Laboratories that prepare samples in 96-well deep-well plates need to drive the liquid to the bottoms of the wells. Their benchtop centrifuge takes only tubes so far. They need a two-place swing-out rotor for microplates: the plates lie level at rest and stand on edge at speed, so nothing spills from open wells. Technicians load plates all day and take the plate holders off for washing.

The rotor sits on the existing shaft: a steel cone 26 mm across at its base, tapering 2 in 5 on diameter, 20 mm tall, with an M10 × 1.5 thread 20 mm deep in its top. A 6 mm drive pin, 32 mm long, crosses the cone 3 mm above its base. Users have an 8 mm hexagon key and tighten to about 5 N·m. Run-up takes 15 s.

The maker is a small machining shop for laboratory equipment, with no more than €5,000 for tooling that serves only this rotor.

| Need | Target or limit |
|---|---|
| Plates | two, ANSI/SLAS footprint 127.76 × 85.48 mm, each ± 0.5; up to 44 mm high and 250 g filled |
| Separation | at least 1,000 × g where the plate stands, at the drive's limit of 3,000 rpm |
| Level | plates return within 3° of level |
| Overspeed | no permanent set at 1.2 times top speed |
| Bowl | 340 mm inside diameter; 30 mm free below the cone's base |
| Mass without plates | 2.5 kg at most |
| Plate holders | off and on by hand, no tool |
| Life | 20,000 runs at 2 to 40 °C |
| Cleaning | neutral detergent, 70% ethanol, autoclave at 121 °C |
| Volume | 400 rotors a year |
| Factory cost | €450 at most |

**Design reasoning**

**What 3,000 rpm does to a 250 g plate**

At 3,000 rpm (314 rad/s), 1,000 × g needs a radius of 99.4 mm. I put the plate's seat at 110 mm when swung out: 314.16² × 0.110 / 9.81 gives about 1,107 × g.

I size the rotor for 290 g a place, for margin over 250 g. With its centre of mass at 90 mm, that load pulls 2.6 kN. A holder of about 440 g adds 4.6 kN, so each side pulls 7.2 kN, or 3.6 kN at each of two pivots. At 1.2 times the speed these forces grow by 1.44. Strength therefore governs the rotor, and every gram far out costs about 11 N.

**Which way the plate lies, and where it pivots**

The plate can lie with its long side along the tangent or along the radius. Along the radius, its holder would dip about 70 mm below the pivot axis while swinging. With the pivots 29 mm above the cone's base, that is 41 mm below the base, and the bowl allows 30. So the long side lies along the tangent.

A pivot above the plate's top would be very stable. But with the seat at 110 mm, the pivot would then stand at about 65 mm, and the 94 mm wide holder would reach to 18 mm from the spin axis, into the hub. I put the pivot 85 mm out and 25 mm above the seat. The holder then passes the 56 mm wide bridge with 7.7 mm to spare, and the loaded centre of mass still hangs about 16 mm below the axis.

The holder's lower corner swings 53 mm below the axis. A hub that reaches 17 mm below the yoke lifts the pivots, so the dip ends 24 mm below the cone's base.

**One yoke from shaft to pivots**

The yoke is an H: a bridge and four arms, 24 mm thick. Opposite arms lie in line, so the two sides' pulls cancel through the metal between them. A separate bolted hub would save stock but put a joint in the drive. I keep hub, bridge and arms in one piece, at the price of milling 1.2 kg out of more than 6 kg of plate.

In steel this yoke alone would weigh about 3.3 kg, over the limit for the whole rotor. I choose aluminium 7075-T6, with a yield of about 505 MPa in thin stock and 440 in plate over 50 mm thick. The arms are 19.5 mm wide. The pull acts 14 mm inboard of the arm's centre. At the pin hole, where 14 of the 24 mm height remain, bending and tension add up to about 73 MPa.

Forging dies would not fit the tooling budget, and the fits would still need machining. Milling from both faces asks for round inner corners, here 8.5 mm in the bays.

**Holding to the cone**

A tie-down screw presses, through a disc spring, on a shoulder inside the hub. At 5 N·m it gives about 2.5 kN (5 / (0.2 × 0.010)). On this cone, with friction of 0.1, that carries about 9 N·m; the run-up needs about 0.5. A 6.2 mm slot in the hub's foot takes the drive pin, so the hub cannot creep round and undo the screw. The screw enters the shaft by 12 mm and its head lies 5.3 mm below the top of the boss.

Warmed from 2 to 40 °C, the aluminium hub grows more than the steel cone and sinks on it by about 0.016 mm (35 mm from shoulder to the cone's apex × 38 K × 0.000012). A screw bearing straight on the shoulder stretches by only about 0.003 mm at 2.5 kN, so it would shed much of its preload. The disc spring, 25 × 12.2 × 1.5, gives by about 0.35 mm, so the same sinking costs about 5% of the preload and leaves 2.4 kN. It sits in a 26 mm bore inside a 36 mm boss. Silicone round its rim keeps it there, hollow side down, when the screw is out.

**Pivots that let go upward**

Closed bearings with removable axles would need a tool or a latch. Instead, fixed pins point inward from the arms, and each holder has two grooves, open downward, that hook over them. At rest the holder lifts off; at speed the pull drives the groove's round end harder onto the pin.

The pins are hardened 17-4PH stainless steel, with a yield of about 1,170 MPa. If the whole 3.6 kN sat at the tip, 8.3 mm from where the 10 mm shank meets its hole, bending there would be about 304 MPa. The 10 mm shank presses on its hole with about 150 MPa at the mouth, taking the pressure as linear along the seat.

Each pin is pressed in from inside up to a collar. Spinning throws it outward with some 115 N, which seats the collar. The tips leave 0.2 mm to each groove's floor, so a holder has 0.4 mm of end play, and these faces also push it round.

**A cradle across, a tray along**

A holder milled from one block would have to be 148 × 94 mm in plan, and most of it would become chips. I split it. A 52 mm wide cradle spans between the pins, and a tray with thin flanges carries the plate. Both are 7075-T6.

The cradle's floor is 9 mm deep in its middle. As a plain beam, loaded evenly along the tray, it sees about 120 N·m, or 170 MPa. A 5 mm floor, though lighter, would see about 470 MPa, and 680 at 1.2 times the speed, past its yield.

The tray could be bent from 3 mm sheet. Its floor overhangs the cradle by 21 mm on each side and would see about 29 N·m over its 128 mm length. That is 150 MPa before any local peaks, and 216 at 1.2 times the speed. A sheet that bends tightly, such as 5052-H32, yields at 193, and a thicker one needs a wider bend, which crowds the plate's rim. So the tray is milled, with a 4 mm floor at about 86 MPa. It starts as plain 100 × 50 × 8 channel, which needs no special die and less cutting than a block.

Together the two pieces form a nest of 128.5 × 86.3 mm. The cradle locates the plate's length and the tray its width. Ledges 4 mm high stop the plate, and ramps lead down to them. The largest standard plate, 128.26 × 85.98, still drops in.

**Surfaces, bought parts and assembly**

The aluminium is anodised black. The cradles get a 30 µm hard coat, grooves included, because the grooves slide on the pins under load. The grooves are milled to 9.5 mm and the coat narrows them to 9.47, which leaves 0.05 mm on the journals.

Four M4 × 10 button-head screws are bought. They mainly hold the trays at rest, since spinning presses tray onto cradle. Their 4.5 mm holes let the cradle flex without shearing them. The disc spring is bought too, in stainless steel.

1. Wet the pins with retaining compound, press them into the yoke and gauge their projection.
2. Bond the disc spring into the hub with silicone and check the yoke's balance.
3. Screw the trays into the cradles with thread-locking compound, and match the pair within 0.5 g.
4. Set the yoke on the shaft and tighten the tie-down screw.
5. Grease the pins, hang the holders and load the plates.

**Check against the brief**

- Plates: met at rest, where the nest clears the largest footprint by about 0.2 and 0.3 mm; loads are worked at 290 g. A 44 mm high plate swings past the bridge with about 10 mm to spare. At speed the cheeks lean inward and close the end ledges by an estimated 0.5 mm, which would pinch the longest plates by about 0.3 mm. Before release the cradle needs end ledges further apart or stiffer cheeks, and the grip on the longest plates is to be tested.
- Separation: met, about 1,107 × g at the seat.
- Level: to be tested. Friction of 0.11 on a 4.71 mm radius, against 16 mm of hang, gives 1.9°. Dry pins would do worse, so they must stay greased.
- Overspeed: to be tested. The sums for the chosen sizes stay under yield when multiplied by 1.44. I estimate local peaks of up to 340 MPa in the aluminium.
- Bowl: met. The widest sweep is 305 mm across, and the dip is 24 mm below the cone's base.
- Mass: met, about 2.1 kg.
- Holders: met. Each weighs 4.3 N and lifts straight off.
- Shaft, key and run-up: met, 9 N·m against 0.5 at bench temperature and by the sum about 8.6 after warming from 2 to 40 °C. The preload left at 40 °C is to be tested. Users must check the screw before a run, since a rotor that works loose at 3,000 rpm can hurt someone.
- Life: to be tested. At top speed I expect local peaks near 225 MPa at the groove's crown and 220 at the mouth of the pin hole, well over a third of yield.
- Cleaning: to be tested. The press fit keeps the holes in tension, so the compound must also seal out water. Bleach attacks the anodising.
- Cost and tooling: not costed, so not shown. Quotes for 400 rotors a year have to be set against the €450 and €5,000 before release. Plate and channel stock, bought screws and the absence of dies serve both.

Three more weaknesses remain open. The holders have no stop, and pushed past 90° by hand they slide off; the yoke or cradle needs a stop, unless the buyer agrees to do without. The rotor contains no spill; the buyer must say whether the samples call for sealed lids. The supply of this channel in 7075 has to be confirmed.

design.py (build123d, millimetres) builds the pieces and their assembly, and ends with product, the parts list, where each made piece names the folder of its shop programs. Its other words: bodies: what moves as one, the first standing still; joins: how the copies of a body hold; joints: a tree, each at 0 in the pose drawn; holds_by: the pair that keeps a setting, or hand, or load; lifts_off: kept on by its weight, or free to be pulled out; stops: copies that meet at the end of a range; order: each copy with the way it comes from, and how far; show: about six seconds of the product at work; stands: false if it is held, hung or bolted down; mounted: what a wall, door or bench holds; comes_out: pulls right out; spins: how it spins; prop: only held or worked on; hosted: borne by the machine named in part_of; part_of: the larger machine; carries: the load of its use; yearly: how many are made in a year; spec: the ratings, loads, sizes and flows of such a product; turn: leaves its place by turning.

FILE: design.py
"""Two-place swinging-bucket microplate rotor for a benchtop centrifuge."""
from math import radians, sqrt, tan

from build123d import *


# Rating and swing
RPM, RCF = 3000, 1100
R_MAX = 110                    # spin axis to the tray floor, swung out
PIVOT_R = 85
FLOOR_Z = PIVOT_R - R_MAX      # heights within yoke and carriers count from the pin axes

# Yoke
YOKE_D, YOKE_W, YOKE_T = 255, 190, 24
BRIDGE_W, BAY_W, BAY_R = 56, 151, 8.5
CORNER_R, TIP_R, EDGE_R = 3, 2, 1.5
BOSS_D, BOSS_H, BOSS_BORE = 36, 8, 26
NECK_D, NECK_H = 58, 11.5
FOOT_D, FOOT_H = 79, 5.5
CHAMFER, EDGE_BREAK = 0.5, 0.3
CONE_D, CONE_L, CONE_TAPER = 26, 22, 0.4       # self-releasing seat for the centrifuge's shaft
SLOT_L, SLOT_W, SLOT_DEPTH = 40, 6.2, 7        # takes the shaft's ISO 2338 6 mm drive pin, so no slip undoes the screw
WEB_T, WEB_HOLE = 8, 11                        # shoulder under the tie-down screw's disc spring
BOSS_Z = YOKE_T / 2 + BOSS_H
FOOT_Z = -YOKE_T / 2 - NECK_H - FOOT_H
SHOULDER_Z = FOOT_Z + CONE_L + WEB_T

# Pivot pin
PIN_HOLE = 10
SHANK_D, SHANK_L = PIN_HOLE + 0.015, 16        # light press fit, ground to IT4 and sealed with retaining compound
FIT_FROM, FIT_TO = 5, 10                       # the shank eases to the hole's size toward both ends, where it bears hardest
LEAD_L, LEAD_DROP = 1, 0.5
COLLAR_D, COLLAR_T, COLLAR_R = 13, 1, 0.5      # spinning seats it on the arm; ground fillets on both sides
JOURNAL_D, PIN_REACH = 9.42, 7.8               # h6; runs greased in the cheek's groove, with room for its hard coat
CROWN_R = 320                                  # falls toward the tip, to suit the cheek's lean at speed

# SBS nest: a low ledge all round locates the plate, and ramps lead down to it
NEST_L, NEST_W = 128.5, 86.3
LEDGE_H, LEDGE_R, RAMP_ANGLE = 4, 0.5, 30

# Tray
TRAY_L, TRAY_W, TRAY_R = 128, 94, 5
TRAY_T, FLANGE_T = 4, 2
FLANGE_L, FLANGE_H, MITRE_H = 54, 40, 2
TRAY_RAMP_H = LEDGE_H + ((TRAY_W - NEST_W) / 2 - FLANGE_T) / tan(radians(RAMP_ANGLE))
SCREW_Y = 44
SCREW_D, SCREW_L, SCREW_HEAD, SCREW_HEAD_H, SCREW_KEY = 4, 10, 7.6, 2.2, 2.5      # ISO 7380 M4, A2-70, tightened to 1 N m
SCREW_HOLE, RECESS_D, RECESS_DEPTH = 4.5, 8.2, 2.4       # the play lets the cradle flex without shearing the screws
BED_Z = FLOOR_Z - TRAY_T

# Cradle
CRADLE_L, CRADLE_W = 148, 52
CRADLE_T, BELLY_L = 9, 90
BASE_Z = BED_Z - CRADLE_T
PIVOT_Z = -BASE_Z                              # height of the pin axes in the assembly
CHEEK_Z, CHEEK_GAP = 15, 132                   # the gap leaves the cheeks room to flex inward at speed
RAMP_Z = FLOOR_Z + LEDGE_H + (CHEEK_GAP - NEST_L) / 2 / tan(radians(RAMP_ANGLE))
HEEL_Z, HEEL_R, TOE_Z = -11, 60, -34           # the cheeks curve in below, to clear the chamber
BED_L, EASE_L, EASE = 90, 9, 0.2               # the bed's ends fall away, so the sagging floor spares the tray's corners
ROOT_R = 2
GROOVE_W, GROOVE_DEPTH = 9.5, 6.5              # milled to JS9; hard anodising narrows it by 0.03
SEAT_Z = (JOURNAL_D - GROOVE_W) / 2            # the groove's round end lies on the journal
MOUTH_Z, MOUTH_R = -29.5, 1                    # below this the groove's floor and flanks flare, to find the pin
EDGE_HOLE_D, EDGE_SINK_D, EDGE_HOLE_Y, EDGE_HOLE_Z = 4, 5.5, 70, 3
EDGE_HOLE_DEPTH = 5

# Tie-down screw
TIE_D, TIE_PITCH, TIE_L, TIE_TURNS = 10, 1.5, 23.7, 8    # M10 into the shaft
TIE_HEAD_D, TIE_HEAD_H = 15.5, 12
SPRING_D, SPRING_BORE, SPRING_T, SPRING_H = 25, 12.2, 1.5, 1.7     # DIN 2093 A 25; 2.05 high when free, 1.7 when tightened
HEAD_Z = SHOULDER_Z + SPRING_H
TIE_RELIEF_D, TIE_RELIEF_W, TIE_LEAD_IN = 7.8, 3, 1.1
KEY_AF, KEY_DEPTH, KEY_SINK_D = 8.1, 6, 10               # ISO 4762 socket for an 8 mm key
KEY_PILOT_D, KEY_PILOT_DEPTH = 8.2, 7.5                  # chip room for the broach

# Deep-well plate: SBS plate, wells 96
PLATE_L, PLATE_W, PLATE_H, PLATE_R = 127.76, 85.48, 42.5, 1.6
PLATE_FLANGE, PLATE_STEP, PLATE_WALL, KEY_CORNER_R = 2.41, 1.65, 1, 9
WELL_PITCH, WELL_D, WELL_WALL, WELL_RIM, WELL_GAP = 9, 7, 0.7, 0.5, 1.5          # wall and gap under the wells


def blank_outline():
    """The yoke's plan before its bays are cut: a disc with two flats."""
    with BuildSketch() as plan:
        Circle(YOKE_D / 2)
        Rectangle(2 * YOKE_D, YOKE_W, mode=Mode.INTERSECT)
        fillet(plan.vertices().filter_by(lambda v: abs(v.Y) > BAY_W / 2), CORNER_R)
    return plan.sketch


def yoke_outline():
    blank = blank_outline()
    with BuildSketch() as plan:
        add(blank)
        with PolarLocations(BRIDGE_W / 2, 2):
            RectangleRounded(YOKE_D, BAY_W, BAY_R, align=(Align.MIN, Align.CENTER), mode=Mode.SUBTRACT)
        fillet(plan.vertices().group_by(lambda v: round(abs(v.X)))[-1], TIP_R)
    return plan.sketch


def make_yoke():
    blank, outline = blank_outline(), yoke_outline()
    with BuildPart() as yoke:
        extrude(blank, YOKE_T / 2, both=True)
        fillet(yoke.edges().group_by(Axis.Z)[0], EDGE_R)
        extrude(outline, YOKE_T, both=True, mode=Mode.INTERSECT)
        fillet(yoke.edges().group_by(Axis.Z)[-1], EDGE_R)
        # hub: foot and neck, flush with the sides of the bridge
        for diameter, height in (FOOT_D, FOOT_H), (NECK_D, FOOT_H + NECK_H):
            with BuildSketch(Plane.XY.offset(FOOT_Z)):
                Circle(diameter / 2)
                Rectangle(BRIDGE_W, BAY_W, mode=Mode.INTERSECT)
            extrude(amount=height)
        with BuildSketch(Plane.XY.offset(YOKE_T / 2)):
            Circle(BOSS_D / 2)
        extrude(amount=BOSS_H)
        with Locations((0, 0, BOSS_Z)):
            CounterBoreHole(WEB_HOLE / 2, BOSS_BORE / 2, BOSS_Z - SHOULDER_Z)
        chamfer(yoke.edges().group_by(Axis.Z)[-1], CHAMFER)
        with Locations((0, 0, FOOT_Z + CONE_L / 2)):
            Cone(CONE_D / 2, (CONE_D - CONE_L * CONE_TAPER) / 2, CONE_L, mode=Mode.SUBTRACT)
        chamfer(yoke.faces().sort_by(Axis.Z)[0].inner_wires()[0].edges(), CHAMFER)
        with BuildSketch(Plane.XY.offset(FOOT_Z)):
            SlotOverall(SLOT_L, SLOT_W, rotation=90)
        extrude(amount=SLOT_DEPTH, mode=Mode.SUBTRACT)
        with GridLocations(2 * PIVOT_R, 0, 2, 1):
            Cylinder(PIN_HOLE / 2, YOKE_D, rotation=(90, 0, 0), mode=Mode.SUBTRACT)
        mouths = yoke.edges(Select.LAST).filter_by(GeomType.CIRCLE).filter_by(lambda e: e.is_closed)
        chamfer(mouths, COLLAR_R)
    return yoke.part


def make_pivot_pin():
    """Shoulder at z = 0, collar and journal below it."""
    hole, fit, collar = PIN_HOLE / 2, SHANK_D / 2, COLLAR_D / 2
    root, tip = ((JOURNAL_D / 2 - CROWN_R + sqrt(CROWN_R**2 - z**2), -z) for z in (COLLAR_T, PIN_REACH))
    with BuildPart() as pin:
        with BuildSketch(Plane.XZ) as half:
            with BuildLine():
                Polyline(tip, (0, -PIN_REACH), (0, SHANK_L), (hole - LEAD_DROP, SHANK_L), (hole, SHANK_L - LEAD_L),
                         (fit, FIT_TO), (fit, FIT_FROM), (hole, 0), (collar, 0), (collar, -COLLAR_T), root)
                RadiusArc(root, tip, CROWN_R)
            make_face()
            fillet([half.vertices().sort_by_distance(corner)[0] for corner in ((hole, 0), root, tip)], COLLAR_R)
            chamfer(half.vertices().sort_by_distance((collar, -COLLAR_T))[0], EDGE_BREAK)
        revolve(axis=Axis.Z)
    return pin.part


def cradle_outline():
    """The cradle's outside, seen along the arms."""
    side = CRADLE_L / 2
    toe = (side - HEEL_R + sqrt(HEEL_R**2 - (HEEL_Z - TOE_Z) ** 2), TOE_Z)
    with BuildSketch() as outline:
        with BuildLine():
            Polyline((0, CHEEK_Z), (side, CHEEK_Z), (side, HEEL_Z))
            RadiusArc((side, HEEL_Z), toe, HEEL_R)
            Polyline(toe, (BELLY_L / 2, BASE_Z), (0, BASE_Z))
            mirror(about=Plane.YZ)
        make_face()
    return outline.sketch


def make_cradle():
    outline = cradle_outline()
    with BuildPart() as cradle:
        extrude(Plane.YZ * outline, CRADLE_W / 2, both=True)
        sides = cradle.edges().group_by(Axis.X)
        chamfer(sides[0] + sides[-1], CHAMFER)
        with BuildSketch(Plane.YZ) as inside:
            root = (NEST_L / 2, BED_Z - EASE)
            Polygon((0, BED_Z), (BED_L / 2, BED_Z), (BED_L / 2 + EASE_L, BED_Z - EASE), root, (NEST_L / 2, FLOOR_Z + LEDGE_H),
                    (CHEEK_GAP / 2, RAMP_Z), (CHEEK_GAP / 2, CHEEK_Z), (0, CHEEK_Z), align=None)
            fillet(inside.vertices().sort_by_distance(root)[0], ROOT_R)
            mirror(about=Plane.YZ)
        extrude(amount=CRADLE_W, both=True, mode=Mode.SUBTRACT)
        chamfer(cradle.edges().filter_by(Axis.X).group_by(Axis.Z)[-1], CHAMFER)
        # pin grooves, open downward so that the carrier lifts off
        for side in 1, -1:
            cheek = Plane((0, side * CRADLE_L / 2, SEAT_Z), x_dir=(0, 0, 1), z_dir=(0, side, 0))
            with BuildSketch(cheek):
                SlotCenterPoint((BASE_Z, 0), (0, 0), GROOVE_W)
            extrude(amount=-GROOVE_DEPTH, mode=Mode.SUBTRACT)
            with Locations(cheek):
                CounterSinkHole(GROOVE_W / 4, GROOVE_W / 2 + EDGE_BREAK, GROOVE_DEPTH, 90)
            with BuildSketch(Plane.XY.offset(MOUTH_Z)), Locations((0, side * CRADLE_L / 2)):
                RectangleRounded(GROOVE_W, 2 * GROOVE_DEPTH, MOUTH_R)
            extrude(amount=BASE_Z - MOUTH_Z, taper=-RAMP_ANGLE, mode=Mode.SUBTRACT)
            edge = Plane((side * CRADLE_W / 2, 0, EDGE_HOLE_Z), x_dir=(0, 1, 0), z_dir=(side, 0, 0))
            with Locations(edge), GridLocations(2 * EDGE_HOLE_Y, 0, 2, 1):
                CounterSinkHole(EDGE_HOLE_D / 2, EDGE_SINK_D / 2, EDGE_HOLE_DEPTH, 90)
        with Locations((0, SCREW_Y, BED_Z), (0, -SCREW_Y, BED_Z)):
            Hole(SCREW_D / 2)
    return cradle.part


def make_tray():
    """A channel with mitred flanges; the top of its floor is at z = 0."""
    outer, inner, ledge = TRAY_W / 2, TRAY_W / 2 - FLANGE_T, NEST_W / 2
    end, top = TRAY_L / 2, FLANGE_L / 2
    with BuildPart() as tray:
        with BuildSketch(Plane.XZ) as section:
            Polygon((0, -TRAY_T), (outer, -TRAY_T), (outer, FLANGE_H), (inner, FLANGE_H),
                    (inner, TRAY_RAMP_H), (ledge, LEDGE_H), (ledge, 0), (0, 0), align=None)
            for corner, radius in ((outer, -TRAY_T), TRAY_R), ((ledge, 0), LEDGE_R):
                fillet(section.vertices().sort_by_distance(corner)[0], radius)
            mirror(about=Plane.YZ)
        extrude(amount=TRAY_L, both=True)
        # the ends are bevelled below to clear the roots of the cheeks
        with BuildSketch(Plane.YZ):
            Polygon((0, -TRAY_T), (end - ROOT_R, -TRAY_T), (end, ROOT_R - TRAY_T), (end, MITRE_H),
                    (top, FLANGE_H), (0, FLANGE_H), align=None)
            mirror(about=Plane.YZ)
        extrude(amount=TRAY_W, both=True, mode=Mode.INTERSECT)
        with Locations((0, SCREW_Y), (0, -SCREW_Y)):
            CounterBoreHole(SCREW_HOLE / 2, RECESS_D / 2, RECESS_DEPTH)
    return tray.part


def make_tie_down_screw():
    """Bearing face of the head at z = 0."""
    head, thread, relief = TIE_HEAD_D / 2, TIE_D / 2, TIE_RELIEF_D / 2
    with BuildPart() as screw:
        with BuildSketch(Plane.XZ):
            Polygon((0, -TIE_L), (thread - TIE_LEAD_IN, -TIE_L), (thread, TIE_LEAD_IN - TIE_L),
                    (thread, -TIE_RELIEF_W), (relief, -TIE_RELIEF_W), (relief, 0),
                    (head, 0), (head, TIE_HEAD_H), (0, TIE_HEAD_H), align=None)
        revolve(axis=Axis.Z)
        chamfer(screw.edges().filter_by(GeomType.CIRCLE).group_by(Axis.Z)[-1], CHAMFER)
        with BuildSketch(Plane.XY.offset(TIE_HEAD_H)):
            RegularPolygon(KEY_AF / 2, 6, major_radius=False)
        extrude(amount=-KEY_DEPTH, mode=Mode.SUBTRACT)
        with Locations((0, 0, TIE_HEAD_H)):
            CounterSinkHole(KEY_PILOT_D / 2, KEY_SINK_D / 2, KEY_PILOT_DEPTH, 90)
    return screw.part


def make_disc_spring():
    """As tightened, hollow side down; its outer rim rests at z = 0."""
    inner, outer = SPRING_BORE / 2, SPRING_D / 2
    with BuildPart() as spring:
        with BuildSketch(Plane.XZ):
            Polygon((inner, SPRING_H - SPRING_T), (outer - EDGE_BREAK, 0), (outer, 0), (outer, SPRING_T),
                    (inner + EDGE_BREAK, SPRING_H), (inner, SPRING_H), align=None)
        revolve(axis=Axis.Z)
    return spring.part


def make_tray_screw():
    with BuildPart() as screw:
        with BuildSketch(Plane.XZ):
            with BuildLine():
                side = Polyline((SCREW_D / 2, SCREW_HEAD_H), (0, SCREW_HEAD_H), (0, -SCREW_L), (SCREW_D / 2, -SCREW_L),
                                (SCREW_D / 2, 0), (SCREW_HEAD / 2, 0))
                RadiusArc(side @ 0, side @ 1, SCREW_D)
            make_face()
        revolve(axis=Axis.Z)
        with BuildSketch(Plane.XY.offset(SCREW_HEAD_H)):
            RegularPolygon(SCREW_KEY / 2, 6, major_radius=False)
        extrude(amount=-SCREW_KEY / 2, mode=Mode.SUBTRACT)
    return screw.part


def make_plate():
    """Skirted block of 96 round-bottomed 1 ml wells; one rounded corner keys it."""
    width, length = PLATE_W - 2 * PLATE_STEP, PLATE_L - 2 * PLATE_STEP
    with BuildPart() as well:
        with BuildSketch(Plane.XZ):
            for diameter, mode in (WELL_D + 2 * WELL_WALL, Mode.ADD), (WELL_D, Mode.SUBTRACT):
                SlotCenterPoint((0, PLATE_H), (0, WELL_GAP + WELL_WALL + WELL_D / 2), diameter, mode=mode)
            Rectangle(WELL_PITCH, PLATE_H + WELL_RIM, align=Align.MIN, mode=Mode.INTERSECT)
        revolve(axis=Axis.Z)
    with BuildPart() as plate:
        with BuildSketch():
            RectangleRounded(PLATE_W, PLATE_L, PLATE_R)
        extrude(amount=PLATE_FLANGE)
        with BuildSketch() as body:
            Rectangle(width, length)
            key, *corners = body.vertices().sort_by(lambda v: v.X - v.Y)
            fillet(corners, PLATE_R)
            fillet(body.vertices().sort_by_distance(key)[0], KEY_CORNER_R)
        extrude(amount=PLATE_H)
        # hollow under the deck, with ribs from the skirt toward the wells
        with BuildSketch():
            add(body.sketch)
            offset(amount=-PLATE_WALL)
            with GridLocations(3 * WELL_PITCH, length, 3, 2):
                Rectangle(PLATE_WALL, 2 * WELL_PITCH, mode=Mode.SUBTRACT)
            with GridLocations(width, 2 * WELL_PITCH, 2, 6):
                Rectangle(WELL_PITCH, PLATE_WALL, mode=Mode.SUBTRACT)
        extrude(amount=PLATE_H - PLATE_WALL, mode=Mode.SUBTRACT)
        with GridLocations(WELL_PITCH, WELL_PITCH, 8, 12):
            Hole((WELL_D + WELL_WALL) / 2)
            add(well.part)
    return plate.part


if __name__ == "__main__":
    yoke, pin, cradle, tray = make_yoke(), make_pivot_pin(), make_cradle(), make_tray()
    spring, tie_down, screw, plate = make_disc_spring(), make_tie_down_screw(), make_tray_screw(), make_plate()
    pivots = [Rot(0, 0, angle) * Pos(PIVOT_R, 0, PIVOT_Z) for angle in (0, 180)]
    assembly = Compound(children=[
        Location((0, 0, PIVOT_Z)) * yoke,  # Rotor yoke-1
        *[at * Location((0, s * BAY_W / 2, 0), (-s * 90, 0, 0)) * pin for at in pivots for s in (1, -1)],  # Pivot pin
        Location((0, 0, PIVOT_Z + SHOULDER_Z)) * spring,  # Disc spring-1
        Location((0, 0, PIVOT_Z + HEAD_Z)) * tie_down,  # Tie-down screw-1
        *[at * cradle for at in pivots],  # Cradle
        *[at * Pos(0, 0, FLOOR_Z) * tray for at in pivots],  # Tray
        *[at * Pos(0, s * SCREW_Y, FLOOR_Z - RECESS_DEPTH) * screw for at in pivots for s in (1, -1)],  # Tray screw
        *[at * Pos(0, 0, FLOOR_Z) * plate for at in pivots],  # Plate
    ])

LIFT = 50                      # frees a carrier from its pins, or a plate from its carrier
UNSCREWED = 360 * TIE_TURNS
SIDES = {1: 1, 2: -1}          # carrier number: its side along x
UP = [0, 0, 1]
PINS = [f"Pivot pin-{i}" for i in range(1, 5)]
LOAD, TRAY_WEIGHT, CRADLE_WEIGHT = 2.85, 1.75, 2.55     # newtons at rest; the load is 290 g of filled plates
CARRIER_WEIGHT = TRAY_WEIGHT + CRADLE_WEIGHT
# pull of each at top speed, from the radius of its centre of mass
LOAD_PULL, TRAY_PULL, CRADLE_PULL = (weight * RCF * radius / R_MAX
                                     for weight, radius in ((LOAD, 90), (TRAY_WEIGHT, 107), (CRADLE_WEIGHT, 109)))
BLACK = "black anodised aluminium"
KEY_AT = [0, 0, PIVOT_Z + HEAD_Z + TIE_HEAD_H]
TRAY_AT = [PIVOT_R - (TRAY_W - FLANGE_T) / 2, 0, PIVOT_Z + FLOOR_Z + FLANGE_H]
CHEEK_AT = [PIVOT_R, -EDGE_HOLE_Y, PIVOT_Z + CHEEK_Z]
PLATE_AT = [PIVOT_R, WELL_PITCH - PLATE_L / 2, PIVOT_Z + FLOOR_Z + PLATE_H]      # near its end, where the flanges are low

product = {
    "name": "Two-place swinging-bucket microplate rotor",
    "yearly": 400,
    "part_of": "benchtop centrifuge",
    "stands": False,
    "mounted": ["Rotor yoke-1"],
    "pieces": {
        "Rotor yoke": {"folder": "yoke", "material": "aluminium 7075-T6", "finish": BLACK},
        "Pivot pin": {"folder": "pivot_pin", "material": "stainless steel 17-4PH", "finish": "stainless steel"},
        "Disc spring": {"bought": f"disc spring {SPRING_D} x {SPRING_BORE} x {SPRING_T}, DIN 2093 A", "material": "stainless steel 301",
                        "finish": "stainless steel"},
        "Tie-down screw": {"folder": "tie_down_screw", "material": "stainless steel 17-4PH", "finish": "stainless steel",
                           "threads": [{"male": True, "d": TIE_D, "pitch": TIE_PITCH,
                                        "from": [0, 0, -TIE_RELIEF_W], "to": [0, 0, -TIE_L]}]},
        "Cradle": {"folder": "cradle", "material": "aluminium 7075-T6", "finish": BLACK},
        "Tray": {"folder": "tray", "material": "aluminium 7075-T6", "finish": BLACK},
        "Tray screw": {"bought": f"ISO7380 M{SCREW_D}x{SCREW_L}", "material": "stainless steel 304", "finish": "stainless steel"},
        "Plate": {"bought": "deep-well microplate, 96 x 1 ml", "material": "PS medical", "finish": "clear", "grams": 100, "prop": True},
    },
    "bodies": {
        "rotor": ["Rotor yoke-1", *PINS, "Disc spring-1"],
        "tie-down": ["Tie-down screw-1"],
        **{f"carrier {n}": [f"Cradle-{n}", f"Tray-{n}", f"Tray screw-{2 * n - 1}", f"Tray screw-{2 * n}"] for n in SIDES},
        **{f"plate {n}": [f"Plate-{n}"] for n in SIDES},
    },
    "joins": [
        *[[name, "Rotor yoke-1", "press"] for name in PINS],
        ["Disc spring-1", "Rotor yoke-1", "glue"],
        *[[f"Tray screw-{2 * n - i}", f"Cradle-{n}", "glue"] for n in SIDES for i in (0, 1)],
    ],
    "spins": {"axis": UP, "at": [0, 0, PIVOT_Z + FOOT_Z]},
    "joints": [
        {"name": "tie", "type": "screw", "on": "rotor", "moves": "tie-down", "at": [0, 0, PIVOT_Z + HEAD_Z - TIE_L], "axis": UP,
         "pitch": TIE_PITCH, "range": [0, UNSCREWED], "hosted": True, "comes_out": True},
        # centrifugal force swings the carriers out to 90 and their weight brings them back; they have no stops,
        # and pushed past 90 either way by hand they slide off their pins
        *[{"name": f"carrier{n}", "type": "turn-slide", "on": "rotor", "moves": f"carrier {n}", "at": [s * PIVOT_R, 0, PIVOT_Z],
           "axis": UP, "about": [0, -s, 0], "range": {"slide": [0, LIFT], "turn": [-90, 90]},
           "lifts_off": True, "comes_out": True, "holds_by": "load"} for n, s in SIDES.items()],
        *[{"name": f"plate{n}", "type": "slide", "on": f"carrier {n}", "moves": f"plate {n}", "at": [s * PIVOT_R, 0, PIVOT_Z + FLOOR_Z],
           "axis": UP, "range": [0, LIFT], "lifts_off": True, "comes_out": True} for n, s in SIDES.items()],
    ],
    "stops": [
        {"joint": "tie", "at": 0, "between": ["Tie-down screw-1", "Disc spring-1"]},
        *[{"joint": f"carrier{n}.slide", "at": 0, "between": [f"Cradle-{n}", f"Pivot pin-{2 * n}"]} for n in SIDES],
        *[{"joint": f"plate{n}", "at": 0, "between": [f"Plate-{n}", f"Tray-{n}"]} for n in SIDES],
    ],
    "order": [
        {"put": ["Rotor yoke-1"]},
        {"put": ["Pivot pin-1", "Pivot pin-4"], "from": [0, -1, 0], "travel": 2 * SHANK_L},
        {"put": ["Pivot pin-2", "Pivot pin-3"], "from": [0, 1, 0], "travel": 2 * SHANK_L},
        {"put": ["Disc spring-1"], "from": UP, "travel": LIFT},
        {"put": ["Tie-down screw-1"], "from": UP, "travel": LIFT},
        *[{"group": f"carrier {n}", "steps": [
            {"put": [f"Cradle-{n}"]},
            {"put": [f"Tray-{n}"], "from": UP, "travel": LIFT},
            {"put": [f"Tray screw-{2 * n - 1}", f"Tray screw-{2 * n}"], "from": UP, "travel": LIFT}]} for n in SIDES],
        *[{"put": [f"@carrier {n}"], "from": UP, "travel": LIFT} for n in SIDES],
        {"put": ["Plate-1", "Plate-2"], "from": UP, "travel": LIFT},
    ],
    "show": [
        {"move": {"spin": 180, "carrier1.turn": 90, "carrier2.turn": 90}, "seconds": 1.5},
        {"move": {"spin": 900}, "seconds": 2, "steady": True},
        {"move": {"spin": 1080, "carrier1.turn": 0, "carrier2.turn": 0}, "seconds": 1.5},
        {"move": {"plate1": LIFT, "plate2": LIFT}, "seconds": 0.7},
        {"move": {"plate1": 0, "plate2": 0}, "seconds": 0.7},
    ],
    "carries": [{"on": [f"Tray-{n}"], "newtons": LOAD} for n in SIDES],
    "spec": {
        "rpm": RPM, "rcf": RCF, "range_c": [2, 40],
        "mates": [["Tray-1", "SBS nest"], ["Plate-1", "SBS plate"], ["Plate-1", "wells 96"]],
        "wetted": ["Plate-1", "Plate-2"], "meets": ["water", "ethanol"],
        "loads": [*[{"on": f"Tray-{n}", "newtons": LOAD_PULL + TRAY_PULL, "way": [0, 0, -1]} for n in SIDES],
                  *[{"on": f"Cradle-{n}", "newtons": CRADLE_PULL, "way": [0, 0, -1]} for n in SIDES],
                  *[{"on": f"Pivot pin-{2 * n - i}", "newtons": (LOAD_PULL + TRAY_PULL + CRADLE_PULL) / 2, "way": [s, 0, 0]}
                    for n, s in SIDES.items() for i in (0, 1)]],
        "acts": [
            {"act": "lift the yoke onto the shaft", "mate": "drive shaft cone", "grip": "Rotor yoke-1", "at": [0, -YOKE_W / 2, PIVOT_Z],
             "by": ["weight"], "curve": [[0, 12], [CONE_L, 12]], "source": "worked"},
            {"act": "rotor fix with hex key", "joint": "tie", "from": UNSCREWED, "to": 0, "grip": "Tie-down screw-1", "at": KEY_AT, "hold": "Rotor yoke-1",
             "by": [["Tie-down screw-1", "Disc spring-1"]], "curve": [[UNSCREWED, 20], [85, 30], [0, 5000]], "source": "usual hand torque"},
            {"act": "bucket hang", "joint": "carrier1.slide", "from": LIFT, "to": 0, "grip": "Cradle-1", "at": CHEEK_AT, "hold": "Rotor yoke-1",
             "by": ["weight"], "curve": [[LIFT, -CARRIER_WEIGHT], [0, -CARRIER_WEIGHT]], "source": "worked"},
            {"act": "try the swing", "joint": "carrier1.turn", "from": 0, "to": 20, "grip": "Tray-1", "at": TRAY_AT, "hold": "Rotor yoke-1",
             "by": [["Cradle-1", "Pivot pin-1"], ["Cradle-1", "Pivot pin-2"]], "curve": [[0, 0.1], [10, 0.45], [20, 0.8]], "source": "worked"},
            {"act": "plate in nest", "joint": "plate1", "from": LIFT, "to": 0, "grip": "Plate-1", "at": PLATE_AT, "hold": "Tray-1",
             "by": ["weight"], "curve": [[LIFT, -1], [0, -1]], "source": "worked"},
            {"act": "lift the plate out", "joint": "plate1", "from": 0, "to": LIFT, "grip": "Plate-1", "at": PLATE_AT, "hold": "Tray-1",
             "by": ["weight"], "curve": [[0, 1], [LIFT, 1]], "source": "worked"},
            {"act": "lift the carrier off", "joint": "carrier1.slide", "from": 0, "to": LIFT, "grip": "Cradle-1", "at": CHEEK_AT, "hold": "Rotor yoke-1",
             "by": ["weight"], "curve": [[0, CARRIER_WEIGHT], [LIFT, CARRIER_WEIGHT]], "source": "worked"},
            {"act": "undo the tie-down with hex key", "joint": "tie", "from": 0, "to": UNSCREWED, "grip": "Tie-down screw-1", "at": KEY_AT, "hold": "Rotor yoke-1",
             "by": [["Tie-down screw-1", "Disc spring-1"]], "curve": [[0, 4000], [85, 30], [UNSCREWED, 20]], "source": "usual hand torque"},
        ],
    },
}
